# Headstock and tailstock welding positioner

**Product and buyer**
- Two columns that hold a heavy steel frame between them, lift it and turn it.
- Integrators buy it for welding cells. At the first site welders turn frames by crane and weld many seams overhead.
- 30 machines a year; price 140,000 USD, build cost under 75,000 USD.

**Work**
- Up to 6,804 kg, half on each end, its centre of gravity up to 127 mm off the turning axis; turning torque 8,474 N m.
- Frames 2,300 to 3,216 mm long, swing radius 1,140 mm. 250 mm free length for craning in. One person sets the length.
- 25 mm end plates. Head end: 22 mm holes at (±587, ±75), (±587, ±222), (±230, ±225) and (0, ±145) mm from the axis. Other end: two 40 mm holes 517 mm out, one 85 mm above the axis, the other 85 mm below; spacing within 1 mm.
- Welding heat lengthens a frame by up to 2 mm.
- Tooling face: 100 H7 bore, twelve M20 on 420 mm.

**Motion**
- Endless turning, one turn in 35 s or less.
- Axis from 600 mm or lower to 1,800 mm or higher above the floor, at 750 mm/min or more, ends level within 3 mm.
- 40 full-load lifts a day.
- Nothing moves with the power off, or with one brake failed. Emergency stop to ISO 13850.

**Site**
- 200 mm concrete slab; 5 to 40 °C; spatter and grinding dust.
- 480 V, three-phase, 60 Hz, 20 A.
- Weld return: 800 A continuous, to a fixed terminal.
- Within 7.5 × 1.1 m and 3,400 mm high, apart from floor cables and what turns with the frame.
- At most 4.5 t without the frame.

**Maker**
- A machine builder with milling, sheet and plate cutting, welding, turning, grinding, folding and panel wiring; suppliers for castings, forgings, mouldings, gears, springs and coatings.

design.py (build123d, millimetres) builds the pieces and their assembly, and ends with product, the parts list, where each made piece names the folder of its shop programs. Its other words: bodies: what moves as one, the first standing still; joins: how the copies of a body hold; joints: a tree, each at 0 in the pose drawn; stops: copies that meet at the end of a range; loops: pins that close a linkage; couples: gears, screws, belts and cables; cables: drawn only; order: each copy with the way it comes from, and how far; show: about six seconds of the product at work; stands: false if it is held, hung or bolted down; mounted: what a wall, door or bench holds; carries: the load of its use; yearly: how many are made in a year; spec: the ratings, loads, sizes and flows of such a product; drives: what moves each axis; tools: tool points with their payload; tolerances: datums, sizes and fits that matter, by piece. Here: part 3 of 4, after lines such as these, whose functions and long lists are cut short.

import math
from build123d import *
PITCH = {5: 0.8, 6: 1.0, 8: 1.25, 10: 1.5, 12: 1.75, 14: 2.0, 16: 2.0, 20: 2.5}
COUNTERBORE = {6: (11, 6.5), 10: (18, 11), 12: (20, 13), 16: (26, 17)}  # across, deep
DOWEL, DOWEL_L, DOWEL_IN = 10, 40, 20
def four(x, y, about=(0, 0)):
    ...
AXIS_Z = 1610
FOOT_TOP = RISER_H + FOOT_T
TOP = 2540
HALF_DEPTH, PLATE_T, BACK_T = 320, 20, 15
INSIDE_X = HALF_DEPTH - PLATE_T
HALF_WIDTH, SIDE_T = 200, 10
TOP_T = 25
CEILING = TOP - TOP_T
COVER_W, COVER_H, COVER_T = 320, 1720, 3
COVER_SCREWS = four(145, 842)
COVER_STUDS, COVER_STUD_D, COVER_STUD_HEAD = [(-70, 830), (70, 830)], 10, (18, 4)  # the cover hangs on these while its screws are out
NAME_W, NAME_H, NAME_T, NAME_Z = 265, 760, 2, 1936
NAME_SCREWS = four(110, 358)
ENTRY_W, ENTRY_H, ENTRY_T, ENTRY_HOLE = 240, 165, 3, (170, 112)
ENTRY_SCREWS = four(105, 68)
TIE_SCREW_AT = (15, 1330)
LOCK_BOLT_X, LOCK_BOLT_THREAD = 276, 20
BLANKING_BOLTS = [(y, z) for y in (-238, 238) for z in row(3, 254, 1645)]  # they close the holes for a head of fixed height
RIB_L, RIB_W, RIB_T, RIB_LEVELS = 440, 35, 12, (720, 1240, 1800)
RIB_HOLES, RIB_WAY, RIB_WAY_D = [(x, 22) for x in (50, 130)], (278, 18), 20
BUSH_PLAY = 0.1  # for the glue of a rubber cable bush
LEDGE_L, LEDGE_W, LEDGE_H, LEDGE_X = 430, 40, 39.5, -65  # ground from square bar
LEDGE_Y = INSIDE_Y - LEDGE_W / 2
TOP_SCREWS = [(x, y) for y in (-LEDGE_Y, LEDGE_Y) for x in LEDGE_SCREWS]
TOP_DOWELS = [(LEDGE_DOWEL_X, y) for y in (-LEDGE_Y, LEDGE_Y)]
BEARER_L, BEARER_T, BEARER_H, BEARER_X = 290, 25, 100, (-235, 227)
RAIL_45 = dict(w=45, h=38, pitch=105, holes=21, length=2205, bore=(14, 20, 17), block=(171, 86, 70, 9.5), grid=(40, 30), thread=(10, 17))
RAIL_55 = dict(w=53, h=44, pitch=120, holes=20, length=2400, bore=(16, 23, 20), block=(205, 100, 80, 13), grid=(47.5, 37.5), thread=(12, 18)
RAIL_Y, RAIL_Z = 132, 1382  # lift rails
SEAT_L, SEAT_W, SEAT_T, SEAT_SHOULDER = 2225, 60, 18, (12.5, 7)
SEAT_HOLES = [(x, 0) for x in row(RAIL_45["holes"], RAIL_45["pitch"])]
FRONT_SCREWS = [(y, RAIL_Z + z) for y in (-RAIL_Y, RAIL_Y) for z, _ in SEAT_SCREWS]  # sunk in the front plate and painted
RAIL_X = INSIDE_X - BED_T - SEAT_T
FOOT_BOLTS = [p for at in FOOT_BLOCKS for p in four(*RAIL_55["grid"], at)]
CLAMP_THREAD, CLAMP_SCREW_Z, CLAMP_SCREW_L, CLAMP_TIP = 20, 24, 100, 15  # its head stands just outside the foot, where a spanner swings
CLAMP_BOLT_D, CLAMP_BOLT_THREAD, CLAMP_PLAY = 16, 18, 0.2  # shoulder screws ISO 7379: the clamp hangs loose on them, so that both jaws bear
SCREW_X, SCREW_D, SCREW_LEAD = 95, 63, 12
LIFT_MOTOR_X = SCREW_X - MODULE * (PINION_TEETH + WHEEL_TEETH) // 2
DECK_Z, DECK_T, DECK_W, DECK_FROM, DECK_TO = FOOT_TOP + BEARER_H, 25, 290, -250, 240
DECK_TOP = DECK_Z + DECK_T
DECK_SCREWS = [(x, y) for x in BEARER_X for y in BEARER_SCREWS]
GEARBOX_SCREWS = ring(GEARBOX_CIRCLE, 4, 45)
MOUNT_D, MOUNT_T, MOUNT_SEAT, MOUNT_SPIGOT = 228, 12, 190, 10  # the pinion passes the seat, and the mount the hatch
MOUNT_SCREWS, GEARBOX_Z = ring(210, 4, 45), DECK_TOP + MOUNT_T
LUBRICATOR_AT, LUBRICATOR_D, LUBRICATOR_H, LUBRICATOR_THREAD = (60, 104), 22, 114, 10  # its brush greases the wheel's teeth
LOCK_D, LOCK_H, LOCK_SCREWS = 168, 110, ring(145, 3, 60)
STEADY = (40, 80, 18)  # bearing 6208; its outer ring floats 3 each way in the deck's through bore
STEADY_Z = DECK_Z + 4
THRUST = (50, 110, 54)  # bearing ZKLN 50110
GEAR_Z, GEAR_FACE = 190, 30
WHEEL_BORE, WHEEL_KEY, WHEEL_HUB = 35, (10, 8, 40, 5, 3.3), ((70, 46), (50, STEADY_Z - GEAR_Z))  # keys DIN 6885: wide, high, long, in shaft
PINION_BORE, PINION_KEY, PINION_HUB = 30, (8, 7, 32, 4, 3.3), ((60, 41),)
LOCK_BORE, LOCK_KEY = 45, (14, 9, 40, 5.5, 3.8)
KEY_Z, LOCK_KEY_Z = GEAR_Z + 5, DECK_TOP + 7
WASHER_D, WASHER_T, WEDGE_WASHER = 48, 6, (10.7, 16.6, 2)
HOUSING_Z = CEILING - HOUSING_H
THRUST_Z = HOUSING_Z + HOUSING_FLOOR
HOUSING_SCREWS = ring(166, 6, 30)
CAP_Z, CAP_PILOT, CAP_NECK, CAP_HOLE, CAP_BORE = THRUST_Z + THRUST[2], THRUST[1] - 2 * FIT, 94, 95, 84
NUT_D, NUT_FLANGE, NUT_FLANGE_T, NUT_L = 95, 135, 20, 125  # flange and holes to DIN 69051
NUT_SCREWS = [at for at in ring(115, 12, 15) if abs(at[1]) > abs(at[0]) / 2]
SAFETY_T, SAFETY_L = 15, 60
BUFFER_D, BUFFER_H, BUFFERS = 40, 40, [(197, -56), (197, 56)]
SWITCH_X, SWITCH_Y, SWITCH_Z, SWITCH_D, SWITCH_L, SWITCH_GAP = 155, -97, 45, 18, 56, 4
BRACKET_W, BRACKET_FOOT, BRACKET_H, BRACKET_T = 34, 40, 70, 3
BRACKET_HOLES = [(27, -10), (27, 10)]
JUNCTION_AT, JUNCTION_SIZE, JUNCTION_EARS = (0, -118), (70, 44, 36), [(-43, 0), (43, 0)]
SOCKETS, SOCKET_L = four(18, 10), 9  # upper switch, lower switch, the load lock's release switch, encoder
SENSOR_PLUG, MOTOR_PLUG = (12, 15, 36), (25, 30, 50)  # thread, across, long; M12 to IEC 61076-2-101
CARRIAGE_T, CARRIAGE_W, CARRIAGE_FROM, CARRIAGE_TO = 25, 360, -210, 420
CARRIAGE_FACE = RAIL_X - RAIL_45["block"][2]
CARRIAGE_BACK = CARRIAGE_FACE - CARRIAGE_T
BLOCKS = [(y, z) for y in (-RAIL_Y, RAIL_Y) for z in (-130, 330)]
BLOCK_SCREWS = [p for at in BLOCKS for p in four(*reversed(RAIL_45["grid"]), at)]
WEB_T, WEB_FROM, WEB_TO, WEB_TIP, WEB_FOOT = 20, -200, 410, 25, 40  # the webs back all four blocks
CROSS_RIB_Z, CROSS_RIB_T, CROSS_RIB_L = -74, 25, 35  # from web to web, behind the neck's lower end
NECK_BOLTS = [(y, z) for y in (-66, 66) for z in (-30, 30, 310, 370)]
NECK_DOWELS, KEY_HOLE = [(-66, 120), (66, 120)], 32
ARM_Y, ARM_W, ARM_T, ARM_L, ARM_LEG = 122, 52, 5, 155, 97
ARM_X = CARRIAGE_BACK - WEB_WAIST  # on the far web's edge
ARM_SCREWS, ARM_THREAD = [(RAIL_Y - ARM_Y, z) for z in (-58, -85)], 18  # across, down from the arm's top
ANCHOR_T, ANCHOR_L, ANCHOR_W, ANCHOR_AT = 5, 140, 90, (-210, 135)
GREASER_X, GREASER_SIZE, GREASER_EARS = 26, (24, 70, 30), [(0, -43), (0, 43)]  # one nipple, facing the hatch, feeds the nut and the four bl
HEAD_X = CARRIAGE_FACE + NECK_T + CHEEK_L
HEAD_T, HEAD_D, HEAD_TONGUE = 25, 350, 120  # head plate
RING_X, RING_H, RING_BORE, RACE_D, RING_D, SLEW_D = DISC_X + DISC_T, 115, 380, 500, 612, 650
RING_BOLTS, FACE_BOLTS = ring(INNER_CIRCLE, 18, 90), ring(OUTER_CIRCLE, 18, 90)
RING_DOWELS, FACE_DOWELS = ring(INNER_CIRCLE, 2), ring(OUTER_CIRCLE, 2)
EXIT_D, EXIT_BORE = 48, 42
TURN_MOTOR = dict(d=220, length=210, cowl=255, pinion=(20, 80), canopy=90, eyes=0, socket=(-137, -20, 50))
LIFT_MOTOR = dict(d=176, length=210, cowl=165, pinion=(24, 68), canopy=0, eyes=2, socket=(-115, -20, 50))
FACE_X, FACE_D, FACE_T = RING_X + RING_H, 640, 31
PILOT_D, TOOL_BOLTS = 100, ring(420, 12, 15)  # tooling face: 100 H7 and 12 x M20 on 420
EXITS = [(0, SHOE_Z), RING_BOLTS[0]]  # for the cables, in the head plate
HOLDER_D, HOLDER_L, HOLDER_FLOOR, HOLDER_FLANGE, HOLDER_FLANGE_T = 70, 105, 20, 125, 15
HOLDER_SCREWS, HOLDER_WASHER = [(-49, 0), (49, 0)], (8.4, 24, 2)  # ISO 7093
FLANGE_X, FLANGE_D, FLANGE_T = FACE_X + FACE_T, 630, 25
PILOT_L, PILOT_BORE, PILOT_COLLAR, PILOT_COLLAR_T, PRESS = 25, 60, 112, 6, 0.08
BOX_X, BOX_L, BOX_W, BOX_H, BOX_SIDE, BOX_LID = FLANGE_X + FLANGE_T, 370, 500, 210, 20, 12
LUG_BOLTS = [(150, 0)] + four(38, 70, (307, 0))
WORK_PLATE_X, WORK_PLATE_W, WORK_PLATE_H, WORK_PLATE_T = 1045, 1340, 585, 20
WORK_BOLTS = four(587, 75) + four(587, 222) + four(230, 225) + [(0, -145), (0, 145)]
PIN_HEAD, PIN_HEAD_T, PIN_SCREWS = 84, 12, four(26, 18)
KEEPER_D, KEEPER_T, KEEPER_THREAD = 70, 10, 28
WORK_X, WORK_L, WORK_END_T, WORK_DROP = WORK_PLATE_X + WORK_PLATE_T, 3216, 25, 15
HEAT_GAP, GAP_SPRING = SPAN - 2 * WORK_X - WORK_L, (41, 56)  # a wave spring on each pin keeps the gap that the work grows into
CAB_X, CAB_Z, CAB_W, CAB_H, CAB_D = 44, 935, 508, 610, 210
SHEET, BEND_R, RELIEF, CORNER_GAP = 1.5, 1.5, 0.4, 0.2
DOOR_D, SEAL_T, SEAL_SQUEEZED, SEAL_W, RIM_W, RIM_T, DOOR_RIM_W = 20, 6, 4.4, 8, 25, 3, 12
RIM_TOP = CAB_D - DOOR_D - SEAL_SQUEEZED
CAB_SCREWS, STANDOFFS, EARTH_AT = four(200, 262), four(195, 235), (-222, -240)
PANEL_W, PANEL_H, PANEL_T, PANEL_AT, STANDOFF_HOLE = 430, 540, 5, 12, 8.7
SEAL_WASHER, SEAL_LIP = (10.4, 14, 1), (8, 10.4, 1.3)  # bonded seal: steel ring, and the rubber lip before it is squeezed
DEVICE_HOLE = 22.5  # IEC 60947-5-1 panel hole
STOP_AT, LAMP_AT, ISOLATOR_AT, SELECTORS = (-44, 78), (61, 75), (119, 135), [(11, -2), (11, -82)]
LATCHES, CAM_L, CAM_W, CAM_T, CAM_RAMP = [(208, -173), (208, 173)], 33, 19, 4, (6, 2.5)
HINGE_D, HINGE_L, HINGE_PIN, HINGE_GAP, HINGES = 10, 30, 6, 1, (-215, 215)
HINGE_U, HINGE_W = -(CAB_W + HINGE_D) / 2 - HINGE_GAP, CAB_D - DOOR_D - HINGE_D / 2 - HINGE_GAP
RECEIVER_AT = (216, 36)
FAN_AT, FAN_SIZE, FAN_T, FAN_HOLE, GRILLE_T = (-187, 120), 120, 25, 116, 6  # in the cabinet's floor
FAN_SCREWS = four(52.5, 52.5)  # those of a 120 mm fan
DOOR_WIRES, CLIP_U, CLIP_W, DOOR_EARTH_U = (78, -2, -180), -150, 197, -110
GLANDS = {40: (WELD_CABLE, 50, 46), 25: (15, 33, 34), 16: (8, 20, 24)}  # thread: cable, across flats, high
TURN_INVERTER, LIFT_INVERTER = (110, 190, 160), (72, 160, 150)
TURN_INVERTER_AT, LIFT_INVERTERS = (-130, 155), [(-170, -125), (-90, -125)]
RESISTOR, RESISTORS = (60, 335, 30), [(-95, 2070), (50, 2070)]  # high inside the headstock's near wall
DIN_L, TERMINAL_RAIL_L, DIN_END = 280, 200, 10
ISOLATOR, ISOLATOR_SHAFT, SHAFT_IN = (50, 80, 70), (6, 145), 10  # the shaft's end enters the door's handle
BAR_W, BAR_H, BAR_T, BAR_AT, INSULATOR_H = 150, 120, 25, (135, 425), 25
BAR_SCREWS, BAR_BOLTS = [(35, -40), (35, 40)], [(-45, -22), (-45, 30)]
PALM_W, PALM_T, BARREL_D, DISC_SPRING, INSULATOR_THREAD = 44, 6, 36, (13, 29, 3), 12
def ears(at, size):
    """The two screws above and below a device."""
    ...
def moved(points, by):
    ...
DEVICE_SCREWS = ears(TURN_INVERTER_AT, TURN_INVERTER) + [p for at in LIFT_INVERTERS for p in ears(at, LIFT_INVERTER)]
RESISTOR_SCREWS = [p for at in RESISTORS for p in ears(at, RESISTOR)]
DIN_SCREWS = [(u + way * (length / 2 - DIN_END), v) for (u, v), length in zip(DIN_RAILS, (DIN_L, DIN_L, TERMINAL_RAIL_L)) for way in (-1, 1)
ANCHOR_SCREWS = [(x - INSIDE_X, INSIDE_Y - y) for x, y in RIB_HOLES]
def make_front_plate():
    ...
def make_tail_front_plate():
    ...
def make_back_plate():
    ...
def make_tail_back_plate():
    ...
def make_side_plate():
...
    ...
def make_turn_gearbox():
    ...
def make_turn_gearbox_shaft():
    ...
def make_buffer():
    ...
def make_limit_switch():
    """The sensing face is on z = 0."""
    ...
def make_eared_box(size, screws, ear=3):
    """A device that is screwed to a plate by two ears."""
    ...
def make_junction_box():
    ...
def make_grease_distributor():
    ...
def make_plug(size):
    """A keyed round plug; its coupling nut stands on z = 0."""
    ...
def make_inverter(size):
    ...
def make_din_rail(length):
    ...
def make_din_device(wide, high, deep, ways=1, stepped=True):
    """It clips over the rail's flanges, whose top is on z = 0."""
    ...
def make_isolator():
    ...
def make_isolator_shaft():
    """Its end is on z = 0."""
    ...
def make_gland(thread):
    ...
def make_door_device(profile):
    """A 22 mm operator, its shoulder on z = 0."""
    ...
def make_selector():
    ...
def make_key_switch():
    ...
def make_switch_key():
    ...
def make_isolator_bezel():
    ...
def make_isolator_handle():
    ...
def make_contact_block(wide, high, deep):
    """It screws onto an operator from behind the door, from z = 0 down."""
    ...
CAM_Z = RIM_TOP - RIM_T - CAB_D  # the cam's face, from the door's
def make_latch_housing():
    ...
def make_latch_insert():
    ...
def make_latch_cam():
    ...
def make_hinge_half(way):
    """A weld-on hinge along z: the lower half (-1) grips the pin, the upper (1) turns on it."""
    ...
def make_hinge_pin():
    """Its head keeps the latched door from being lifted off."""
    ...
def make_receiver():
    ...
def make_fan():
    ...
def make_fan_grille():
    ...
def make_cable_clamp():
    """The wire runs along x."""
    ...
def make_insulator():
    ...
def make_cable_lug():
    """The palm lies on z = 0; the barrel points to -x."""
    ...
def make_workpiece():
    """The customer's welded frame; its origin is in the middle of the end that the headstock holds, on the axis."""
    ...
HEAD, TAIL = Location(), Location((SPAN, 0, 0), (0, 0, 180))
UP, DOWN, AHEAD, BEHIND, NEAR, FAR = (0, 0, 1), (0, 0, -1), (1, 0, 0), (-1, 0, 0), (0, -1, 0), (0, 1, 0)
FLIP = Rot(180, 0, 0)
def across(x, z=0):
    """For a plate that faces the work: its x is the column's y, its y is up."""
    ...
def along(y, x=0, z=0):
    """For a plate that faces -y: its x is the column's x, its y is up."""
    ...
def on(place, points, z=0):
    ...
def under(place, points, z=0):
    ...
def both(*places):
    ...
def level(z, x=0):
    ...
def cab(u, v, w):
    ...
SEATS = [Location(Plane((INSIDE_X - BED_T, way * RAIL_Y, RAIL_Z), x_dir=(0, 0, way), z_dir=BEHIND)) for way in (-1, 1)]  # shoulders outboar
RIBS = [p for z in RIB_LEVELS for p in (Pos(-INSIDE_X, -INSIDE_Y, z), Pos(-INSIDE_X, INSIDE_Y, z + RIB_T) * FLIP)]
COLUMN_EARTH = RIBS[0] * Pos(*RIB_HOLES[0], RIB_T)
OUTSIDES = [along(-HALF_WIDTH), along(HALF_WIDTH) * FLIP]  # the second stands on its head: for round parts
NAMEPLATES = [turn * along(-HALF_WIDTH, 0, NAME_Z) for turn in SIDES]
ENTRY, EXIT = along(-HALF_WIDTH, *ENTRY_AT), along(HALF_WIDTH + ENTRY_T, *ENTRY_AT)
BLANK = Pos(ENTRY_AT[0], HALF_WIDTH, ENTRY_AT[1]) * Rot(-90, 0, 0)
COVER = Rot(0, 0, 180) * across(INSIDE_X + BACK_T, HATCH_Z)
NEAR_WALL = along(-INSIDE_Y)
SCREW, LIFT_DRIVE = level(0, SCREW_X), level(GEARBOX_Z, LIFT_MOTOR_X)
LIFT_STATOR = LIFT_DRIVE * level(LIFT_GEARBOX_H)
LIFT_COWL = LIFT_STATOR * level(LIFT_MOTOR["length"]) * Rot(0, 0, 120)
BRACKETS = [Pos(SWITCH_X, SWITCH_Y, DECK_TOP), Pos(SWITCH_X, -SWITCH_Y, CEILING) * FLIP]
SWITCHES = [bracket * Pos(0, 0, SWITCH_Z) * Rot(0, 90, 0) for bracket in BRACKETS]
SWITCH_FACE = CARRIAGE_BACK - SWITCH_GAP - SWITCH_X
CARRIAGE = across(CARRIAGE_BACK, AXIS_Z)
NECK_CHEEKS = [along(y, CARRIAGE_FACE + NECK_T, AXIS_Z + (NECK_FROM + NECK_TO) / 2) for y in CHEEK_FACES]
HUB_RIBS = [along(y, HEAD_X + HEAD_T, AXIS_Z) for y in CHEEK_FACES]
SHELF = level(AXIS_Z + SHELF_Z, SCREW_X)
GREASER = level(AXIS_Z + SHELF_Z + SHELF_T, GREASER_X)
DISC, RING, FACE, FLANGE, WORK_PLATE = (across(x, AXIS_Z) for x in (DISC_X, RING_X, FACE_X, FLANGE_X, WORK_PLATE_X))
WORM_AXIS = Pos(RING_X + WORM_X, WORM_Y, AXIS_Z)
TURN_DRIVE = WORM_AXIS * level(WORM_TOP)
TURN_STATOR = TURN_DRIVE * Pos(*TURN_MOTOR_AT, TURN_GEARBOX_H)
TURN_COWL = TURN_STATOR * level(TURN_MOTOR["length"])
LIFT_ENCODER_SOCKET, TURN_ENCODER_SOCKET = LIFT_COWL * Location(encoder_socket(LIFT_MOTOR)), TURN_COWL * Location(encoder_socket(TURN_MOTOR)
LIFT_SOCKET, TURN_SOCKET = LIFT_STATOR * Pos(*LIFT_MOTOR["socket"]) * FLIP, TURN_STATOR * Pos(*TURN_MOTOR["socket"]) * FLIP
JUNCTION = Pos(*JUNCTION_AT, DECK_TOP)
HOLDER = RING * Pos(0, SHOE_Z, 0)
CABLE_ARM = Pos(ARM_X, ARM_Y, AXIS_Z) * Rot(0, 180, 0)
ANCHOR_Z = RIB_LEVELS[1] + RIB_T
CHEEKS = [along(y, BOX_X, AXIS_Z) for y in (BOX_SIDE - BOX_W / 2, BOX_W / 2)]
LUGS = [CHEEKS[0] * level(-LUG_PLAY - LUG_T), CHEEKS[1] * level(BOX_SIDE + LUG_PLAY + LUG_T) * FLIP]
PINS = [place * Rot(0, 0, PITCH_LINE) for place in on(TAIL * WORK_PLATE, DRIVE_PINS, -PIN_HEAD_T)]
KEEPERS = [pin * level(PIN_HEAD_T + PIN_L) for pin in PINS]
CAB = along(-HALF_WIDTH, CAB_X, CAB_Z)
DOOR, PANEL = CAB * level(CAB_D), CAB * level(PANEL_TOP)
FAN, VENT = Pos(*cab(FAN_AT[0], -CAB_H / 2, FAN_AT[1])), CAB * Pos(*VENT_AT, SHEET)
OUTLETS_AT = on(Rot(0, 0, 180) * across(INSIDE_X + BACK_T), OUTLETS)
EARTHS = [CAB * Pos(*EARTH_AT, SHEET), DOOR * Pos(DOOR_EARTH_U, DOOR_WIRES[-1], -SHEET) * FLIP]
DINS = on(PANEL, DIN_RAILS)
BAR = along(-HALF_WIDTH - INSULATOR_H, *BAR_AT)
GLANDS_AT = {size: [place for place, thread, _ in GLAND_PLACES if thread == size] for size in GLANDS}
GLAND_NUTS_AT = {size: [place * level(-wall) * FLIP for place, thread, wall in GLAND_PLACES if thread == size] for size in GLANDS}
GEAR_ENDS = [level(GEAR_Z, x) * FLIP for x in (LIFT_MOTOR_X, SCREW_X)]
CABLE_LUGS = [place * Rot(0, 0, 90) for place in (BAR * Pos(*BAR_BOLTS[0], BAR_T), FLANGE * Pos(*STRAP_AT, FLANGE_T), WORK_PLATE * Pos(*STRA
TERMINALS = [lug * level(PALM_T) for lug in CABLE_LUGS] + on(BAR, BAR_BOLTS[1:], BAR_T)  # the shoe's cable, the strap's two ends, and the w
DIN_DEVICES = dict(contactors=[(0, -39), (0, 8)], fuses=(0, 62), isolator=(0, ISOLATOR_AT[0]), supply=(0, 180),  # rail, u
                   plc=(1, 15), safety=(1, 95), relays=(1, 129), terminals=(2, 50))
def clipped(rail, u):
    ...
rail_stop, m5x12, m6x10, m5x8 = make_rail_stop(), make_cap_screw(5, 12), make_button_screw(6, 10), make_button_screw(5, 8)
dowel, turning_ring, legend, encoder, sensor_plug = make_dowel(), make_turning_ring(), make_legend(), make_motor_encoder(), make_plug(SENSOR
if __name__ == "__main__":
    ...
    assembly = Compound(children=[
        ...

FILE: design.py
        *[p * part for part in [make_cap_screw(12, 40)] for p in both(*on(HEAD, FOOT_BOLTS, FOOT_TOP))],  # Foot bolt
        across(INSIDE_X) * make_front_plate(),  # Front plate-1
        TAIL * across(INSIDE_X) * make_tail_front_plate(),  # Tail front plate-1
        across(-INSIDE_X - BACK_T) * make_back_plate(),  # Back plate-1
        TAIL * across(-INSIDE_X - BACK_T) * make_tail_back_plate(),  # Tail back plate-1
        NEAR_WALL * make_cabinet_side_plate(),  # Cabinet side plate-1
        *[p * part for part in [make_side_plate()] for p in both(NEAR_WALL, along(HALF_WIDTH))[1:]],  # Side plate
        *[p * part for part in [make_rail_seat()] for p in both(*SEATS)],  # Rail seat
        *[p * part for part in [make_seat_bed()] for p in both(*SEATS)],  # Seat bed
        *[p * part for part in [make_cap_screw(12, 25)] for p in both(*on(across(HALF_DEPTH), FRONT_SCREWS, -COUNTERBORE[12][1]))],  # Seat screw
        *[p * part for part in [make_wall_rib()] for p in both(*RIBS)],  # Wall rib
        *[p * Pos(*RIB_WAY) * part for part in [make_sleeve(SENSOR_PLUG[1] + 1, RIB_WAY_D - BUSH_PLAY, RIB_T)] for p in both(*RIBS[::2])],  # Rib bush
        *[p * part for part in [make_sleeve(8.4, 15, 1)] for p in both(COLUMN_EARTH)],  # Earth lock washer
        *[p * level(1) * part for part in [make_cap_screw(8, 12)] for p in both(COLUMN_EARTH)],  # Earth screw
        *[p * part for part in [make_top_ledge()] for p in both(*on(HEAD, [(LEDGE_X, -LEDGE_Y), (LEDGE_X, LEDGE_Y)], CEILING - LEDGE_H))],  # Top ledge
        *[p * part for part in [make_deck_bearer()] for p in both(*[level(FOOT_TOP, x) * Rot(0, 0, 90) for x in BEARER_X])],  # Deck bearer
        *[p * dowel for p in both(*on(HEAD, TOP_DOWELS, CEILING - DOWEL_IN))],  # Top dowel
        *[p * level(SEAT_T) * part for part in [make_rail(RAIL_45)] for p in both(*SEATS)],  # Lift rail
        *[p * part for part in [make_cap_screw(12, 35)] for bar in both(*SEATS) for p in on(bar, SEAT_HOLES, SEAT_T + RAIL_45["h"] - RAIL_45["bore"][2])],  # Lift rail screw
        *[p * part for part in [make_top_plate()] for p in both(level(CEILING))],  # Top plate
        *[p * part for part in [make_cap_screw(12, 35)] for p in both(*on(HEAD, TOP_SCREWS, TOP - COUNTERBORE[12][1]))],  # Top screw
        *[p * part for part in [make_hoist_eye()] for p in both(level(CEILING, LIFT_MOTOR_X) * FLIP)],  # Hoist eye
        OUTSIDES[0] * Pos(LOCK_BOLT_X, TOP - TOP_T / 2) * make_hex_bolt(10, 25),  # Top bolt-1
        *[p * part for part in [make_back_cover()] for p in both(COVER)],  # Back cover
        *[p * part for part in [make_cover_stud()] for p in both(*under(COVER, COVER_STUDS))],  # Cover stud
        *[p * part for part in [make_button_screw(8, 16)] for p in both(*on(COVER, COVER_SCREWS, COVER_T))],  # Cover screw
        *[p * part for part in [make_nameplate()] for p in both(*NAMEPLATES)],  # Nameplate
        *[p * m6x10 for plate in both(*NAMEPLATES) for p in on(plate, NAME_SCREWS, NAME_T)],  # Nameplate screw
        ENTRY * make_gland_plate(),  # Gland plate-1
        *[p * part for part in [make_tail_gland_plate()] for p in (EXIT, TAIL * ENTRY)],  # Tail gland plate
        TAIL * BLANK * make_blank_plate(),  # Blank plate-1
        *[p * part for part in [make_button_screw(6, 12)] for plate in both(ENTRY, BLANK) for p in on(plate, ENTRY_SCREWS, ENTRY_T)],  # Entry screw
        *[p * m6x10 for p in both(OUTSIDES[0] * Pos(*TIE_SCREW_AT), OUTSIDES[1] * Pos(TIE_SCREW_AT[0], -TIE_SCREW_AT[1]))[1:]],  # Plug screw
        *[p * part for part in [make_hex_bolt(16, 45)] for p in both(*on(across(HALF_DEPTH), BLANKING_BOLTS))],  # Blanking bolt
        *[p * part for part in [make_nut(16, 24, 14.8)] for p in both(*under(across(INSIDE_X), BLANKING_BOLTS))],  # Blanking nut
        *[p * part for part in [make_eared_box(RESISTOR, ears((0, 0), RESISTOR))] for p in under(NEAR_WALL, RESISTORS)],  # Braking resistor
        *[p * m5x12 for p in under(NEAR_WALL, RESISTOR_SCREWS, -3)],  # Resistor screw

        *[p * part for part in [make_drive_deck()] for p in both(level(DECK_Z))],  # Drive deck
        *[p * part for part in [make_cap_screw(12, 45)] for p in both(*on(HEAD, DECK_SCREWS, DECK_TOP))],  # Deck screw
        *[p * part for part in [make_lubricator()] for p in both(Pos(*LUBRICATOR_AT, DECK_TOP))],  # Gear lubricator
        *[p * part for part in [make_gearbox_mount()] for p in both(level(DECK_TOP - MOUNT_SPIGOT, LIFT_MOTOR_X))],  # Gearbox mount
        *[p * part for part in [make_cap_screw(8, 30)] for p in both(*on(LIFT_DRIVE, MOUNT_SCREWS))],  # Mount screw
        *[p * part for part in [make_lift_gearbox()] for p in both(LIFT_DRIVE)],  # Lift gearbox
        *[p * part for part in [make_lift_gearbox_shaft()] for p in both(LIFT_DRIVE)],  # Lift gearbox shaft
        *[p * part for part in [make_stator(LIFT_MOTOR)] for p in both(LIFT_STATOR)],  # Lift motor stator
        *[p * part for part in [make_rotor(LIFT_MOTOR)] for p in both(LIFT_STATOR)],  # Lift motor rotor
        *[p * part for part in [make_motor_brake(LIFT_MOTOR)] for p in both(LIFT_STATOR * level(LIFT_MOTOR["length"]))],  # Lift motor brake
        *[p * part for part in [make_fan_cowl(LIFT_MOTOR)] for p in both(LIFT_COWL)],  # Lift motor cowl
        *[p * encoder for p in both(LIFT_STATOR * level(LIFT_MOTOR["length"] + LIFT_MOTOR["cowl"] - 2))],  # Lift encoder
        *[p * part for part in [make_cap_screw(8, 35)] for p in both(*under(LIFT_DRIVE, GEARBOX_SCREWS, -MOUNT_T - MOUNT_SPIGOT))],  # Gearbox screw
        *[p * part for part in [make_motor_pinion()] for p in both(level(GEAR_Z, LIFT_MOTOR_X))],  # Motor pinion
        *[p * part for part in [make_key(PINION_KEY)] for p in both(level(KEY_Z, LIFT_MOTOR_X + PINION_BORE / 2 - PINION_KEY[3]))],  # Pinion key
        *[p * part for part in [make_screw_wheel()] for p in both(level(GEAR_Z, SCREW_X))],  # Screw wheel
        *[p * part for part in [make_key(WHEEL_KEY)] for p in both(level(KEY_Z, SCREW_X + WHEEL_BORE / 2 - WHEEL_KEY[3]))],  # Wheel key
        *[p * part for part in [make_end_washer()] for p in both(*GEAR_ENDS)],  # End washer
        *[p * level(WASHER_T) * part for part in [make_sleeve(*WEDGE_WASHER)] for p in both(*GEAR_ENDS)],  # Gear lock washer
        *[p * level(WASHER_T + WEDGE_WASHER[2]) * part for part in [make_cap_screw(10, 25)] for p in both(*GEAR_ENDS)],  # Gear screw
        *[p * part for part in [make_inner_ring(STEADY)] for p in both(level(STEADY_Z, SCREW_X))],  # Steady bearing inner
        *[p * part for part in [make_outer_ring(STEADY)] for p in both(level(STEADY_Z, SCREW_X))],  # Steady bearing outer
        *[p * part for part in [make_load_lock()] for p in both(level(DECK_TOP, SCREW_X))],  # Load lock
        *[p * part for part in [make_load_lock_rotor()] for p in both(level(DECK_TOP, SCREW_X))],  # Load lock rotor
        *[p * part for part in [make_key(LOCK_KEY)] for p in both(level(LOCK_KEY_Z, SCREW_X + LOCK_BORE / 2 - LOCK_KEY[3]))],  # Load lock key
        *[p * part for part in [make_cap_screw(8, 40)] for p in both(*under(SCREW, LOCK_SCREWS, DECK_Z))],  # Load lock screw
        *[p * part for part in [make_ball_screw()] for p in both(SCREW)],  # Ball screw
        *[p * part for part in [make_ball_nut()] for p in both(SHELF)],  # Ball nut
        *[p * part for part in [make_safety_nut()] for p in both(SHELF * level(-NUT_FLANGE_T))],  # Safety nut
        *[p * part for part in [make_cap_screw(12, 55)] for p in both(*under(SHELF, NUT_SCREWS, -NUT_FLANGE_T - SAFETY_T))],  # Ball nut screw
        *[p * part for part in [make_thrust_housing()] for p in both(level(HOUSING_Z, SCREW_X))],  # Thrust housing
        *[p * part for part in [make_inner_ring(THRUST)] for p in both(level(THRUST_Z, SCREW_X))],  # Thrust bearing inner
        *[p * part for part in [make_outer_ring(THRUST)] for p in both(level(THRUST_Z, SCREW_X))],  # Thrust bearing outer

        *[p * part for part in [make_lock_nut()] for p in both(level(CAP_Z, SCREW_X))],  # Bearing lock nut
        *[p * part for part in [make_thrust_cap()] for p in both(level(CAP_Z, SCREW_X))],  # Thrust cap
        *[p * part for part in [make_cap_screw(10, 30)] for p in both(*on(SCREW, HOUSING_SCREWS, TOP - COUNTERBORE[10][1]))],  # Housing screw
        *[p * part for part in [make_buffer()] for p in both(*on(HEAD, BUFFERS, DECK_TOP), *under(HEAD, BUFFERS, CEILING))],  # Buffer
        *[p * part for part in [make_switch_bracket()] for p in both(*BRACKETS)],  # Switch bracket
        *[p * m5x12 for bracket in both(*BRACKETS) for p in on(bracket, BRACKET_HOLES, BRACKET_T)],  # Bracket screw
        *[p * level(SWITCH_FACE) * part for part in [make_limit_switch()] for p in both(*SWITCHES)],  # Limit switch
        *[p * face * part for part in [make_nut(SWITCH_D, 24, 4)] for p in both(*SWITCHES) for face in (level(BRACKET_T), FLIP)],  # Switch nut
        *[p * part for part in [make_junction_box()] for p in both(JUNCTION)],  # Junction box
        *[p * m5x12 for p in both(*on(JUNCTION, JUNCTION_EARS, 3))],  # Junction screw
        *[p * sensor_plug for p in both(*on(JUNCTION, SOCKETS, JUNCTION_SIZE[2]))],  # Sensor plug
        *[p * sensor_plug for p in both(LIFT_ENCODER_SOCKET) + [TURN_ENCODER_SOCKET]],  # Encoder plug
        *[p * part for part in [make_plug(MOTOR_PLUG)] for p in both(LIFT_SOCKET) + [TURN_SOCKET]],  # Motor plug

        *[p * part for part in [make_carriage_plate()] for p in both(CARRIAGE)],  # Carriage plate
        *[p * part for part in [make_carriage_web()] for p in both(*[along(y + WEB_T / 2, CARRIAGE_BACK, AXIS_Z) for y in (-RAIL_Y, RAIL_Y)])],  # Carriage web
        *[p * part for part in [make_nut_shelf()] for p in both(SHELF)],  # Nut shelf
        *[p * part for part in [make_carriage_rib()] for p in both(level(AXIS_Z + CROSS_RIB_Z, CARRIAGE_BACK - CROSS_RIB_L / 2) * Rot(0, 0, 90))],  # Carriage rib
        *[p * part for part in [make_grease_distributor()] for p in both(GREASER)],  # Grease distributor
        *[p * m5x12 for p in both(*on(GREASER, GREASER_EARS, 3))],  # Distributor screw
        *[p * part for part in [make_guide_block(RAIL_45)] for p in both(*[Location(Plane((RAIL_X, y, AXIS_Z + z), x_dir=UP, z_dir=BEHIND)) for y, z in BLOCKS])],  # Lift block
        *[p * part for part in [make_cap_screw(10, 40)] for p in both(*under(CARRIAGE, BLOCK_SCREWS))],  # Block screw
        *[p * part for part in [make_neck_flange()] for p in both(across(CARRIAGE_FACE, AXIS_Z))],  # Neck flange
        *[p * part for part in [make_cap_screw(16, 45)] for p in both(*under(CARRIAGE, NECK_BOLTS))],  # Neck bolt
        *[p * dowel for p in both(*on(CARRIAGE, NECK_DOWELS, CARRIAGE_T - DOWEL_IN))],  # Neck dowel
        *[p * part for part in [make_neck_cheek()] for p in both(*NECK_CHEEKS)],  # Neck cheek
        *[p * part for part in [make_head_plate()] for p in both(across(HEAD_X, AXIS_Z))],  # Head plate
        *[p * part for part in [make_sleeve(EXIT_BORE, EXIT_D - BUSH_PLAY, HEAD_T)] for p in on(across(HEAD_X, AXIS_Z), EXITS)],  # Head bush
        *[p * part for part in [make_head_hub()] for p in both(across(HEAD_X + HEAD_T, AXIS_Z))],  # Head hub
        *[p * part for part in [make_hub_rib()] for p in both(*HUB_RIBS)],  # Hub rib
        *[p * part for part in [make_ring_disc()] for p in both(DISC)],  # Ring disc
        *[p * part for part in [make_cap_screw(16, 50)] for p in both(*under(DISC, RING_BOLTS))],  # Ring bolt
        *[p * dowel for p in both(*on(RING, RING_DOWELS, -DOWEL_IN))],  # Ring dowel
        RING * make_slew_housing(),  # Slew housing-1
        RING * turning_ring,  # Slew wheel-1
        WORM_AXIS * make_slew_worm(),  # Slew worm-1
        TURN_DRIVE * make_turn_gearbox(),  # Turn gearbox-1
        TURN_DRIVE * make_turn_gearbox_shaft(),  # Turn gearbox shaft-1
        *[p * part for part in [make_cap_screw(8, 30)] for p in under(TURN_DRIVE, GEARBOX_SCREWS, -WORM_FLANGE_T)],  # Worm flange screw
        TURN_STATOR * make_stator(TURN_MOTOR),  # Turn motor stator-1
        TURN_STATOR * make_rotor(TURN_MOTOR),  # Turn motor rotor-1
        TURN_COWL * make_motor_brake(TURN_MOTOR),  # Turn motor brake-1
        TURN_COWL * make_fan_cowl(TURN_MOTOR),  # Turn motor cowl-1
        TURN_STATOR * level(TURN_MOTOR["length"] + TURN_MOTOR["cowl"] - 2) * encoder,  # Turn encoder-1
        TAIL * RING * make_idler_inner_ring(),  # Idler inner ring-1
        TAIL * RING * turning_ring,  # Idler outer ring-1
        *[p * part for part in [make_faceplate()] for p in both(FACE)],  # Faceplate
        *[p * part for part in [make_cap_screw(16, 40)] for p in both(*on(FACE, FACE_BOLTS, FACE_T - COUNTERBORE[16][1]))],  # Faceplate bolt
        *[p * dowel for p in both(*on(FACE, FACE_DOWELS, -DOWEL_IN))],  # Faceplate dowel
        HOLDER * make_shoe_holder(),  # Shoe holder-1
        *[p * part for part in [make_sleeve(*HOLDER_WASHER)] for p in on(HOLDER, HOLDER_SCREWS, HOLDER_FLANGE_T)],  # Holder washer
        *[p * part for part in [make_cap_screw(8, 30)] for p in on(HOLDER, HOLDER_SCREWS, HOLDER_FLANGE_T + HOLDER_WASHER[2])],  # Holder screw
        HOLDER * level(HOLDER_FLOOR) * make_shoe_spring(),  # Shoe spring-1
        HOLDER * level(RING_H) * FLIP * make_weld_shoe(),  # Weld shoe-1
        CABLE_ARM * make_cable_arm(),  # Cable arm-1
        *[p * part for part in [make_cap_screw(8, 20)] for p in under(across(ARM_X, AXIS_Z), moved(ARM_SCREWS, (ARM_Y, 0)), -ARM_T)],  # Cable arm screw
        level(ANCHOR_Z) * make_cable_anchor(),  # Cable anchor-1
        *[p * part for part in [make_cap_screw(8, 16)] for p in on(HEAD, ANCHOR_SCREWS, ANCHOR_Z + ANCHOR_T)],  # Cable anchor screw

        *[p * part for part in [make_adapter_flange()] for p in both(FLANGE)],  # Adapter flange
        *[p * part for part in [make_adapter_pilot()] for p in both(FLANGE * level(FLANGE_T + PILOT_COLLAR_T) * FLIP)],  # Adapter pilot
        *[p * part for part in [make_hex_bolt(20, 50)] for p in both(*on(FLANGE, TOOL_BOLTS, FLANGE_T))],  # Adapter bolt
        *[p * part for part in [make_arm_plate()] for p in both(level(AXIS_Z - BOX_H / 2, BOX_X), level(AXIS_Z + BOX_H / 2 - BOX_LID, BOX_X))],  # Arm plate
        *[p * part for part in [make_arm_cheek()] for p in both(*CHEEKS)],  # Arm cheek
        *[p * part for part in [make_work_lug()] for p in both(*LUGS)],  # Work lug
        *[p * part for part in [make_hex_bolt(16, 45)] for p in both(*on(CHEEKS[0], LUG_BOLTS, BOX_SIDE), *under(CHEEKS[1], LUG_BOLTS))],  # Lug bolt
        WORK_PLATE * make_work_plate(),  # Work plate-1
        TAIL * WORK_PLATE * make_tail_work_plate(),  # Tail work plate-1
        *[p * part for part in [make_hex_bolt(20, 70)] for p in under(WORK_PLATE, WORK_BOLTS)],  # Work bolt
        *[p * part for part in [make_nut(20, 30, 18)] for p in on(WORK_PLATE, WORK_BOLTS, WORK_PLATE_T + WORK_END_T)],  # Work nut
        PINS[0] * make_drive_pin(),  # Drive pin-1
        PINS[1] * make_diamond_pin(),  # Diamond pin-1
        *[p * part for part in [make_cap_screw(8, 30)] for pin in PINS for p in under(pin, PIN_SCREWS)],  # Drive pin screw
        *[p * level(PIN_HEAD_T + WORK_PLATE_T) * part for part in [make_sleeve(*GAP_SPRING, HEAT_GAP)] for p in PINS],  # Gap spring
        *[p * part for part in [make_pin_keeper()] for p in KEEPERS],  # Pin keeper
        *[p * level(KEEPER_T) * part for part in [make_hex_bolt(12, 35)] for p in KEEPERS],  # Keeper bolt
        level(AXIS_Z, WORK_X) * make_workpiece(),  # Workpiece-1

        CAB * make_cabinet(),  # Cabinet-1
        CAB * level(RIM_TOP - RIM_T) * make_cabinet_rim(),  # Cabinet rim-1
        CAB * level(RIM_TOP) * make_door_seal(),  # Door seal-1
        DOOR * Rot(0, 180, 0) * make_cabinet_door(),  # Cabinet door-1
        DOOR * level(-DOOR_D) * make_door_rim(),  # Door rim-1
        *[Pos(*cab(HINGE_U, v, HINGE_W)) * part for part in [make_hinge_half(-1)] for v in HINGES],  # Hinge body half
        *[Pos(*cab(HINGE_U, v, HINGE_W)) * part for part in [make_hinge_half(1)] for v in HINGES],  # Hinge door half
        *[Pos(*cab(HINGE_U, v, HINGE_W)) * part for part in [make_hinge_pin()] for v in HINGES],  # Hinge pin
        *[p * part for part in [make_sleeve(*SEAL_WASHER)] for p in on(CAB, CAB_SCREWS, SHEET)],  # Sealing washer
        *[p * part for part in [make_sleeve(*SEAL_LIP)] for p in on(CAB, CAB_SCREWS, SHEET)],  # Sealing washer lip
        *[p * part for part in [make_button_screw(8, 12)] for p in on(CAB, CAB_SCREWS, SHEET + SEAL_WASHER[2])],  # Cabinet screw
        *[p * part for part in [make_sleeve(6, STANDOFF_HOLE, PANEL_AT)] for p in on(CAB, STANDOFFS)],  # Standoff
        CAB * Pos(*EARTH_AT) * make_stud(6, 16),  # Earth stud-1
        EARTHS[1] * make_stud(6, 12),  # Door earth stud-1
        *[p * part for part in [make_sleeve(6.4, 11, 1)] for p in EARTHS],  # Toothed lock washer
        *[p * level(1) * part for part in [make_nut(6, 10, 5.2)] for p in EARTHS],  # Earth nut
        *[p * part for part in [make_cable_clamp()] for p in under(DOOR, [(CLIP_U, v) for v in DOOR_WIRES], -SHEET)],  # Cable clamp
        FAN * level(SHEET) * make_fan(),  # Fan-1
        *[p * part for part in [make_fan_grille()] for p in (FAN * FLIP, VENT, *OUTLETS_AT)],  # Filter grille
        *[p * part for part in [make_button_screw(5, 20)] for p in under(FAN, FAN_SCREWS, -GRILLE_T)],  # Fan screw
        *[p * part for part in [make_button_screw(5, 16)] for vent in (VENT, *OUTLETS_AT) for p in on(vent, FAN_SCREWS, GRILLE_T)],  # Grille screw
        CAB * level(PANEL_AT) * make_mounting_plate(),  # Mounting plate-1
        *[p * part for part in [make_button_screw(6, 12)] for p in on(PANEL, STANDOFFS)],  # Mounting plate screw
        PANEL * Pos(*TURN_INVERTER_AT) * make_inverter(TURN_INVERTER),  # Turn inverter-1
        *[p * part for part in [make_inverter(LIFT_INVERTER)] for p in on(PANEL, LIFT_INVERTERS)],  # Lift inverter
        *[p * part for part in [make_din_rail(DIN_L)] for p in DINS[:2]],  # DIN rail
        DINS[2] * make_din_rail(TERMINAL_RAIL_L),  # Terminal rail-1
        *[p * m5x8 for p in on(PANEL, DEVICE_SCREWS, 3)],  # Device screw
        *[p * part for part in [make_button_screw(5, 6)] for p in on(PANEL, DIN_SCREWS, 1)],  # DIN rail screw
        clipped(*DIN_DEVICES["fuses"]) * make_din_device(54, 80, 70, 3),  # Fuse holder-1
        *[clipped(*at) * part for part in [make_din_device(45, 80, 85)] for at in DIN_DEVICES["contactors"]],  # Contactor
        clipped(*DIN_DEVICES["supply"]) * make_din_device(65, 124, 127, stepped=False),  # Power supply-1
        clipped(*DIN_DEVICES["plc"]) * make_din_device(130, 100, 75),  # PLC-1
        clipped(*DIN_DEVICES["safety"]) * make_din_device(23, 100, 85),  # Safety relay-1
        clipped(*DIN_DEVICES["relays"]) * make_din_device(40, 80, 70, 5),  # Brake relays-1
        clipped(*DIN_DEVICES["terminals"]) * make_din_device(180, 56, 90, 24),  # Terminal strip-1
        DOOR * Pos(*STOP_AT) * make_sleeve(DEVICE_HOLE, 70, SHEET),  # Stop legend-1
        *[p * legend for p in on(DOOR, [LAMP_AT, *SELECTORS])],  # Legend plate
        DOOR * Pos(*STOP_AT, SHEET) * make_door_device([(15, 0), (15, 22), (20, 26), (20, 34), (14, 40), (0, 42)]),  # Stop button-1
        DOOR * Pos(*LAMP_AT, SHEET) * make_door_device([(15, 0), (15, 6), (12, 8), (11, 15), (0, 17)]),  # Ready lamp-1
        DOOR * Pos(*SELECTORS[0], SHEET) * make_selector(),  # Selector-1
        DOOR * Pos(*SELECTORS[1], SHEET) * make_key_switch(),  # Key switch-1
        DOOR * Pos(*SELECTORS[1], SHEET) * make_switch_key(),  # Switch key-1
        *[p * part for part in [make_contact_block(30, 44, 46)] for p in on(DOOR, [STOP_AT, LAMP_AT, *SELECTORS], -SHEET)],  # Contact block
        DOOR * Pos(*ISOLATOR_AT) * make_isolator_bezel(),  # Isolator bezel-1
        DOOR * Pos(*ISOLATOR_AT, -SHEET) * FLIP * make_nut(22, 27, 5),  # Isolator nut-1
        DOOR * Pos(*ISOLATOR_AT, 16) * make_isolator_handle(),  # Isolator handle-1
        clipped(*DIN_DEVICES["isolator"]) * make_isolator(),  # Isolator-1
        DOOR * Pos(*ISOLATOR_AT, SHAFT_IN - 16) * make_isolator_shaft(),  # Isolator shaft-1
        *[p * part for part in [make_latch_housing()] for p in on(DOOR, LATCHES)],  # Latch housing
        *[p * part for part in [make_latch_insert()] for p in on(DOOR, LATCHES)],  # Latch insert
        *[p * part for part in [make_nut(22, 27, 5)] for p in under(DOOR, LATCHES, -SHEET)],  # Latch nut
        *[p * part for part in [make_latch_cam()] for p in on(DOOR, LATCHES, CAM_Z)],  # Latch cam
        *[p * m5x8 for p in under(DOOR, LATCHES, CAM_Z - CAM_T)],  # Latch screw
        Pos(*cab(RECEIVER_AT[0], CAB_H / 2, RECEIVER_AT[1])) * make_receiver(),  # Pendant receiver-1
        Pos(*cab(RECEIVER_AT[0], CAB_H / 2 - SHEET, RECEIVER_AT[1])) * FLIP * make_nut(16, 20, 5),  # Receiver nut-1
        *[p * part for part in [make_gland(40)] for p in GLANDS_AT[40]],  # Gland M40
        *[p * part for part in [make_gland(25)] for p in GLANDS_AT[25]],  # Gland M25
        *[p * part for part in [make_gland(16)] for p in GLANDS_AT[16]],  # Gland M16
        *[p * part for part in [make_nut(40, GLANDS[40][1], 5)] for p in GLAND_NUTS_AT[40]],  # Gland nut M40
        *[p * part for part in [make_nut(25, GLANDS[25][1], 5)] for p in GLAND_NUTS_AT[25]],  # Gland nut M25
        *[p * part for part in [make_nut(16, GLANDS[16][1], 5)] for p in GLAND_NUTS_AT[16]],  # Gland nut M16
        *[p * part for part in [make_insulator()] for p in on(BAR, BAR_SCREWS, -INSULATOR_H)],  # Insulator
        BAR * make_terminal_bar(),  # Terminal bar-1
        *[p * part for part in [make_hex_bolt(8, 35)] for p in on(BAR, BAR_SCREWS, BAR_T)],  # Insulator screw
        *[p * part for part in [make_cable_lug()] for p in CABLE_LUGS],  # Cable lug
        *[p * part for part in [make_sleeve(*DISC_SPRING)] for p in TERMINALS],  # Terminal washer
        *[p * level(DISC_SPRING[2]) * part for part in [make_hex_bolt(12, 25)] for p in TERMINALS],  # Terminal bolt
    ])


# ================================================================ product
BLUE, YELLOW, GREY, CABINET_GREY, MOTOR_GREY = "#0a55c4 paint", "#f0c818 paint", "#585d58 paint", "#a6ada3 paint", "#6f8584 paint"
S355, C45, DC01 = "structural steel S355", "steel C45", "steel DC01"
LIFT_UNIT = "planetary gearbox 20:1 with brake motor 1.5 kW 480 V 1760 rpm, brake 24 V 20 N m and absolute multi-turn encoder"
TURN_UNIT = "parallel-shaft gearbox 9.7:1 with brake motor 5.5 kW 480 V 1760 rpm, brake 24 V 60 N m and absolute multi-turn encoder"
SLEW_UNIT = "enclosed slew drive, worm gearbox 90:1, sealed raceway 500"
SCREW_UNIT = "ball screw 63 x 12 with flanged nut and safety nut"
LOCK_UNIT = "spring-applied multi-disc safety brake 24 V 60 W 250 N m with release switch"  # the full load drives the screw back with 70 N m
IDLER_UNIT, STEADY_UNIT, THRUST_UNIT = "sealed slewing ring bearing, raceway 500", "sealed ball bearing 6208 40 x 80 x 18", "sealed axial angular contact ball bearing ZKLN 50110"
LATCH_UNIT, HINGE_UNIT, KEY_UNIT = "quarter-turn cabinet latch", "weld-on hinge 60 mm", "key switch operator 22 mm with its key"
ISOLATOR_UNIT, HANDLE_UNIT = "three-pole isolator switch 600 V 32 A with terminal shrouds and shaft", "door handle with interlock for a 32 A isolator"
SEAL_UNIT = "bonded sealing washer for M8, steel ring with NBR lip"
FINE = {12: 1, 16: 1.5, 18: 1, 22: 1.5, 25: 1.5, 40: 1.5, 50: 1.5}


def made(name, material, finish):
    return {name: {"folder": name.lower().replace(" ", "_"), "material": material, "finish": finish}}


def bought(what, grams, finish="steel", material=C45, threads=()):
    return {"bought": what, "grams": grams, "finish": finish, "material": material, **({"threads": list(threads)} if threads else {})}


def thread(d, z0, z1, at=(0, 0), male=False, fine=False):
    return {"male": male, "d": d, "pitch": FINE[d] if fine else PITCH[d], "from": [*at, z0], "to": [*at, z1]}


def tapped(d, points, z0, z1):
    return [thread(d, z0, z1, at) for at in points]


def block_threads(rail):
    (d, deep), high = rail["thread"], rail["block"][2]
    return tapped(d, four(*rail["grid"]), high, high - deep)


def gear_unit(what, prefix, grams):
    names = ("gearbox", "gearbox shaft", "motor stator", "motor rotor", "motor brake", "motor cowl", "encoder")
    finishes = (MOTOR_GREY, "steel", MOTOR_GREY, "steel", "zinc steel", MOTOR_GREY, "black plastic")
    return {f"{prefix} {name}": bought(what, weight, finish) for name, weight, finish in zip(names, grams, finishes)}


PIECES = {}
for names, material, finish in (
        (("Riser base", "Riser side", "Riser end", "Riser gusset", "Riser pad", "Floor strip", "Track bar", "Rail stop"), S355, GREY),
        (("Foot plate", "Front plate", "Tail front plate", "Back plate", "Tail back plate", "Cabinet side plate", "Side plate"), S355, BLUE),
        (("Wall rib", "Top ledge", "Deck bearer", "Top plate"), S355, BLUE),
        (("Carriage plate", "Carriage web", "Carriage rib", "Nut shelf", "Neck flange", "Neck cheek", "Head plate", "Head hub", "Hub rib", "Ring disc"), S355, YELLOW),
        (("Rail seat",), S355, "steel"),
        (("Rail clamp", "Drive deck", "Gearbox mount", "Faceplate"), S355, "blackened steel"),
        (("Adapter flange", "Arm plate", "Arm cheek"), S355, "#3d3835 paint"),
        (("Work lug", "Work plate", "Tail work plate"), S355, "#573835 paint"),
        (("Pin keeper",), S355, "zinc steel"),
        (("Thrust housing", "End washer", "Adapter pilot"), C45, "blackened steel"),
        (("Thrust cap",), C45, BLUE),
        (("Screw wheel", "Motor pinion", "Drive pin", "Diamond pin"), "alloy steel 42CrMo4", "blackened steel"),
        (("Back cover",), DC01, BLUE),
        (("Gland plate", "Tail gland plate", "Blank plate"), DC01, "#26292b paint"),
        (("Switch bracket", "Cable arm", "Cable anchor", "Mounting plate"), "mild steel S235", "zinc steel"),
        (("Cabinet", "Cabinet rim", "Cabinet door", "Door rim"), DC01, CABINET_GREY),
        (("Nameplate",), "aluminium 5052-H32", "#4b5152 paint"),
        (("Door seal",), "foam", "black rubber"),
        (("Shoe holder",), "phenolic laminate", "#6b4426 plastic"),
        (("Weld shoe", "Terminal bar"), "copper", "copper"),
        (("Shoe spring",), "stainless steel 304", "steel")):
    for name in names:
        PIECES |= made(name, material, finish)
PIECES["Rear rail stop"] = PIECES["Rail stop"] | {"finish": BLUE}
# Cap screws, and hexagon bolts from M16, are class 10.9, tightened by torque. All that ride on a carriage, turn with the work
# or hold a motor, brake or latch cam are set with medium threadlocker, which the joins leave out
for size, names in {
        "ISO4762 M5x12": ("Bracket screw", "Junction screw", "Distributor screw", "Resistor screw"), "ISO4762 M8x12": ("Earth screw",),
        "ISO4762 M8x16": ("Cable anchor screw",), "ISO4762 M8x20": ("Cable arm screw",),
        "ISO4762 M8x30": ("Holder screw", "Worm flange screw", "Drive pin screw", "Mount screw"), "ISO4762 M8x35": ("Gearbox screw",),
        "ISO4762 M8x40": ("Load lock screw",), "ISO4762 M10x25": ("Gear screw",), "ISO4762 M10x30": ("Housing screw",), "ISO4762 M10x40": ("Block screw",),
        "ISO4762 M12x25": ("Seat screw",), "ISO4762 M12x35": ("Lift rail screw", "Top screw"), "ISO4762 M12x40": ("Foot bolt",),
        "ISO4762 M12x45": ("Deck screw",), "ISO4762 M12x55": ("Ball nut screw",), "ISO4762 M12x80": ("Stop screw",),
        "ISO4762 M14x40": ("Floor rail screw",), "ISO4762 M16x40": ("Faceplate bolt",), "ISO4762 M16x45": ("Neck bolt",), "ISO4762 M16x50": ("Ring bolt",),
        "ISO4017 M8x35": ("Insulator screw",), "ISO4017 M10x25": ("Top bolt",), "ISO4017 M12x25": ("Terminal bolt",), "ISO4017 M12x35": ("Keeper bolt",),
        "ISO4017 M16x45": ("Lug bolt", "Blanking bolt"), "ISO4017 M20x50": ("Adapter bolt",), "ISO4017 M20x70": ("Work bolt",), "ISO4032 M20": ("Work nut",),
        "ISO4032 M16": ("Blanking nut",), "ISO4032 M6": ("Earth nut",),
        "ISO7380 M5x6": ("DIN rail screw",), "ISO7380 M5x8": ("Device screw", "Latch screw"), "ISO7380 M5x16": ("Grille screw",), "ISO7380 M5x20": ("Fan screw",),
        "ISO7380 M6x10": ("Nameplate screw", "Plug screw"), "ISO7380 M6x12": ("Entry screw", "Mounting plate screw"),
        "ISO7380 M8x12": ("Cabinet screw",), "ISO7380 M8x16": ("Cover screw",), "STANDOFF M6x12": ("Standoff",), "STUD M6x16": ("Earth stud",),
        "ISO2338 10x40": ("Top dowel", "Neck dowel", "Ring dowel", "Faceplate dowel")}.items():
    PIECES |= {name: {"bought": size} for name in names}
for finish, names in {"blackened steel": ("Ring bolt",), BLUE: ("Seat screw",), "zinc steel": ("Cover screw", "Nameplate screw", "Entry screw")}.items():
    for name in names:
        PIECES[name]["finish"] = finish
PIECES |= gear_unit(LIFT_UNIT, "Lift", (9000, 4500, 14000, 6500, 3500, 1200, 300)) | gear_unit(TURN_UNIT, "Turn", (20000, 8000, 30000, 14000, 7000, 3000, 300))
PIECES["Lift gearbox"]["threads"] = tapped(8, GEARBOX_SCREWS, 0, 16)
PIECES["Lift gearbox shaft"]["threads"] = [thread(10, GEAR_Z + 1 - GEARBOX_Z, GEAR_Z + 25 - GEARBOX_Z)]
PIECES["Turn gearbox"]["threads"] = tapped(8, GEARBOX_SCREWS, 0, 16)
for prefix, motor in (("Lift", LIFT_MOTOR), ("Turn", TURN_MOTOR)):
    (*at, floor), boss = motor["socket"], encoder_socket(motor)
    PIECES[f"{prefix} motor stator"]["threads"] = [thread(MOTOR_PLUG[0], floor - SOCKET_L, floor, at, male=True, fine=True)]
    PIECES[f"{prefix} motor cowl"]["threads"] = [thread(SENSOR_PLUG[0], 0, 0, male=True, fine=True) | {"from": list(boss.offset(SOCKET_L).origin), "to": list(boss.origin)}]
BLACK, WHITE, PLASTIC = "black plastic", "light grey plastic", "PA6-GF30 V0"
OPERATOR = [thread(22, 0, -16, male=True, fine=True)]
PIECES |= {
    "Riser anchor": bought("wedge anchor M16 x 200 with nut and washer, 12 grip", 170, "zinc steel"),
    "Track anchor": bought("wedge anchor M16 x 200 with nut and washer, 15 grip", 170, "zinc steel"),
    "Floor rail": bought("profile guide rail HGR55, 2400 long", 36200, material="hardened shaft steel"),
    "Floor block": bought("sealed ball guide block HGH55HA", 5490, "#30363a paint", threads=block_threads(RAIL_55)),
    "Lift rail": bought("profile guide rail HGR45, 2205 long", 22950, material="hardened shaft steel"),
    "Lift block": bought("sealed ball guide block HGH45HA", 3610, threads=block_threads(RAIL_45)),
    "Seat bed": bought("pourable epoxy chocking resin", 420, "dark grey plastic", "epoxy resin"),
    "Clamp screw": bought("brass-tipped hexagon screw M20 x 100", 290, "blackened steel", threads=[thread(CLAMP_THREAD, CLAMP_SCREW_L, 5, male=True)]),
    "Clamp bolt": bought("shoulder screw ISO 7379 16 x 25, M12", 90, "blackened steel", "alloy steel 42CrMo4", [thread(12, 0, -CLAMP_BOLT_THREAD, male=True)]),
    "Cover stud": bought("headed weld stud 10 x 20", 18, BLUE, "mild steel S235"),
    "Hoist eye": bought("lifting eye bolt DIN 580 M10", 110, "zinc steel", threads=[thread(10, 0, -17, male=True)]),
    "Gear lubricator": bought("automatic lubricator 15 ml with brush, M10", 50, WHITE, "PA6", [thread(LUBRICATOR_THREAD, 0, -12, male=True)]),
    "Grease distributor": bought("progressive grease distributor, five outlets, with nipple", 380, "zinc steel"),
    "Gap spring": bought("wave spring 41 x 56, 6 high when free, 250 N at 4, solid at 1.5", 10, material="spring steel"),
    "Stop pad": bought("self-adhesive rubber bumper 60 x 15 x 15, 80 Shore A", 17, "black rubber", "rubber NBR"),
    "Rib bush": bought("rubber cable bush 20 x 16, 12 long", 2, "black rubber", "rubber NBR"),
    "Head bush": bought("rubber cable bush 48 x 42, 25 long", 13, "black rubber", "rubber NBR"),
    "Gear lock washer": bought("wedge lock washer pair for M10", 2, "zinc steel", "spring steel"),
    "Earth lock washer": bought("toothed lock washer DIN 6798 for M8", 0.8, "zinc steel", "spring steel"),
    "Terminal washer": bought("conical spring washer DIN 6796 for M12", 12, "zinc steel", "spring steel"),
    "Pinion key": bought("parallel key DIN 6885 A 8 x 7 x 32", 13),
    "Wheel key": bought("parallel key DIN 6885 A 10 x 8 x 40", 24),
    "Load lock key": bought("parallel key DIN 6885 A 14 x 9 x 40", 37),
    "Steady bearing inner": bought(STEADY_UNIT, 160, material="bearing steel 100Cr6"),
    "Steady bearing outer": bought(STEADY_UNIT, 220, material="bearing steel 100Cr6"),
    "Thrust bearing inner": bought(THRUST_UNIT, 1000, material="bearing steel 100Cr6"),
    "Thrust bearing outer": bought(THRUST_UNIT, 1500, material="bearing steel 100Cr6"),
    "Bearing lock nut": bought("precision lock nut M50 x 1.5", 320, "blackened steel", threads=[thread(50, 0, 20, fine=True)]),
    "Load lock": bought(LOCK_UNIT, 12000, "zinc steel", threads=tapped(8, LOCK_SCREWS, 0, 18)),
    "Load lock rotor": bought(LOCK_UNIT, 2000),
    "Ball screw": bought(SCREW_UNIT, 49000, material="hardened shaft steel", threads=[thread(10, GEAR_Z + 1, GEAR_Z + 25), thread(50, CAP_Z + 24, CAP_Z - 4, male=True, fine=True)]),
    "Ball nut": bought(SCREW_UNIT, 4900, material="bearing steel 100Cr6"),
    "Safety nut": bought(SCREW_UNIT, 2200, "brass", "phosphor bronze"),
    "Buffer": bought("rubber buffer 40 x 40 with stud M8", 90, "black rubber", "rubber NR", [thread(8, 0, -20, male=True)]),
    "Limit switch": bought("inductive limit switch M18 24 V", 60, "chrome", "brass C360", [thread(18, 0, -46, male=True, fine=True)]),
    "Switch nut": bought("sensor nut M18 x 1", 7, "chrome", "brass C360", [thread(18, 0, 4, fine=True)]),
    "Junction box": bought("junction box with four keyed M12 sockets 24 V 4 A", 160, BLACK, PLASTIC,
                           [thread(SENSOR_PLUG[0], JUNCTION_SIZE[2] + SOCKET_L, JUNCTION_SIZE[2], at, male=True, fine=True) for at in SOCKETS]),
    "Sensor plug": bought("keyed plug M12, 24 V 4 A", 10, BLACK, PLASTIC, [thread(SENSOR_PLUG[0], 0, SOCKET_L + 1, fine=True)]),
    "Encoder plug": bought("keyed plug M12, eight pins, 24 V 2 A", 10, BLACK, PLASTIC, [thread(SENSOR_PLUG[0], 0, SOCKET_L + 1, fine=True)]),
    "Motor plug": bought("keyed motor and brake plug, eight pins, 630 V 30 A", 110, "chrome", "zinc", [thread(MOTOR_PLUG[0], 0, SOCKET_L + 1, fine=True)]),
    "Slew housing": bought(SLEW_UNIT, 95000, "#1b1b1d paint", "ductile iron", tapped(16, RING_BOLTS, 0, 34)),
    "Slew wheel": bought(SLEW_UNIT, 62000, "#1b1b1d paint", "alloy steel 42CrMo4", tapped(16, FACE_BOLTS, RING_H, RING_H - 34)),
    "Slew worm": bought(SLEW_UNIT, 8500, material="alloy steel 42CrMo4"),

    "Idler inner ring": bought(IDLER_UNIT, 56000, "#1b1b1d paint", "alloy steel 42CrMo4", tapped(16, RING_BOLTS, 0, 34)),
    "Idler outer ring": bought(IDLER_UNIT, 62000, "#1b1b1d paint", "alloy steel 42CrMo4", tapped(16, FACE_BOLTS, RING_H, RING_H - 34)),
    "Workpiece": bought("the customer's welded frame", 2400000, "#2b2725 paint", S355) | {"prop": True},
    "Hinge body half": bought(HINGE_UNIT, 25, CABINET_GREY, "mild steel S235"),
    "Hinge door half": bought(HINGE_UNIT, 25, CABINET_GREY, "mild steel S235"),
    "Hinge pin": bought("knurled drive-in hinge pin 6 x 58 with head", 14, "zinc steel"),
    "Turn inverter": bought("inverter 480 V 5.5 kW 13 A with heat sink, fan and safe torque off", 2600, "dark grey plastic", "PC-ABS V0"),
    "Lift inverter": bought("inverter 480 V 1.5 kW 4.1 A with heat sink, fan and safe torque off", 1400, "dark grey plastic", "PC-ABS V0"),
    "Braking resistor": bought("braking resistor 400 ohm 500 W with thermal cut-out", 1200, "aluminium", "aluminium 6063-T6"),
    "DIN rail": bought("top-hat rail 35 x 7.5, 280 long", 92, "zinc steel", DC01),
    "Terminal rail": bought("top-hat rail 35 x 7.5, 200 long", 66, "zinc steel", DC01),
    "Fuse holder": bought("three-pole fuse holder 600 V with fuses 25 A", 210, WHITE, PLASTIC),
    "Contactor": bought("safety contactor 25 A, coil 24 V", 480, "dark grey plastic", PLASTIC),
    "Power supply": bought("power supply 480 V to 24 V 20 A", 870, "aluminium", PLASTIC),
    "PLC": bought("PLC 24 V with three absolute encoder inputs", 450, "dark grey plastic", PLASTIC),
    "Safety relay": bought("two-channel safety relay 24 V", 200, "yellow plastic", PLASTIC),
    "Brake relays": bought("five brake relays 24 V 6 A", 200, WHITE, PLASTIC),
    "Terminal strip": bought("two-tier plug-in terminal strip 600 V 32 A, keyed, with earth terminals and 24 V fuses", 700, WHITE, PLASTIC),
    "Stop legend": bought("stop button legend disc 70", 7, "yellow plastic", "ABS"),
    "Legend plate": bought("legend plate for a 22 mm operator", 3, BLACK, "ABS"),
    "Stop button": bought("emergency stop operator 22 mm", 45, "red plastic", PLASTIC, OPERATOR),
    "Ready lamp": bought("lit reset operator 22 mm", 20, "#38d89a plastic", PLASTIC, OPERATOR),
    "Selector": bought("hold-to-run jog selector operator 22 mm, three ways", 25, BLACK, PLASTIC, OPERATOR),
    "Key switch": bought(KEY_UNIT, 45, BLACK, PLASTIC, OPERATOR),
    "Switch key": bought(KEY_UNIT, 8, "chrome", "nickel silver"),
    "Contact block": bought("two-pole contact block 24 V for a 22 mm operator", 40, BLACK, PLASTIC, [thread(22, 0, -18, fine=True)]),
    "Isolator bezel": bought(HANDLE_UNIT, 70, BLACK, PLASTIC, OPERATOR),
    "Isolator handle": bought(HANDLE_UNIT, 70, "#a82420 plastic", PLASTIC),
    "Isolator nut": bought("lock nut M22 x 1.5", 3, BLACK, "PA6", [thread(22, 0, 5, fine=True)]),
    "Isolator": bought(ISOLATOR_UNIT, 190, WHITE, PLASTIC),
    "Isolator shaft": bought(ISOLATOR_UNIT, 40, "zinc steel"),
    "Latch housing": bought(LATCH_UNIT, 40, "black paint", "zinc", [thread(22, 0, -18, male=True, fine=True)]),
    "Latch insert": bought(LATCH_UNIT, 25, "black paint", "zinc", [thread(5, CAM_Z - CAM_T + 0.2, CAM_Z + 9)]),
    "Latch nut": bought("latch nut M22 x 1.5", 10, "zinc steel", threads=[thread(22, 0, 5, fine=True)]),
    "Latch cam": bought("latch cam 33 mm", 20, "zinc steel", DC01),
    "Pendant receiver": bought("wireless pendant receiver 24 V", 80, "white plastic", "ABS", [thread(16, 0, -12, male=True, fine=True)]),
    "Receiver nut": bought("lock nut M16 x 1.5", 2, BLACK, "PA6", [thread(16, 0, 5, fine=True)]),
    "Insulator": bought("busbar insulator M8, 25 high", 50, "#7a2a1c plastic", "bakelite", [thread(8, 0, -SIDE_T, male=True), thread(8, INSULATOR_H, INSULATOR_H - INSULATOR_THREAD)]),
    "Sealing washer": bought(SEAL_UNIT, 0.6, "zinc steel", DC01),
    "Sealing washer lip": bought(SEAL_UNIT, 0.1, "black rubber", "rubber NBR"),
    "Holder washer": bought("wide washer ISO 7093 M8", 6, "zinc steel"),
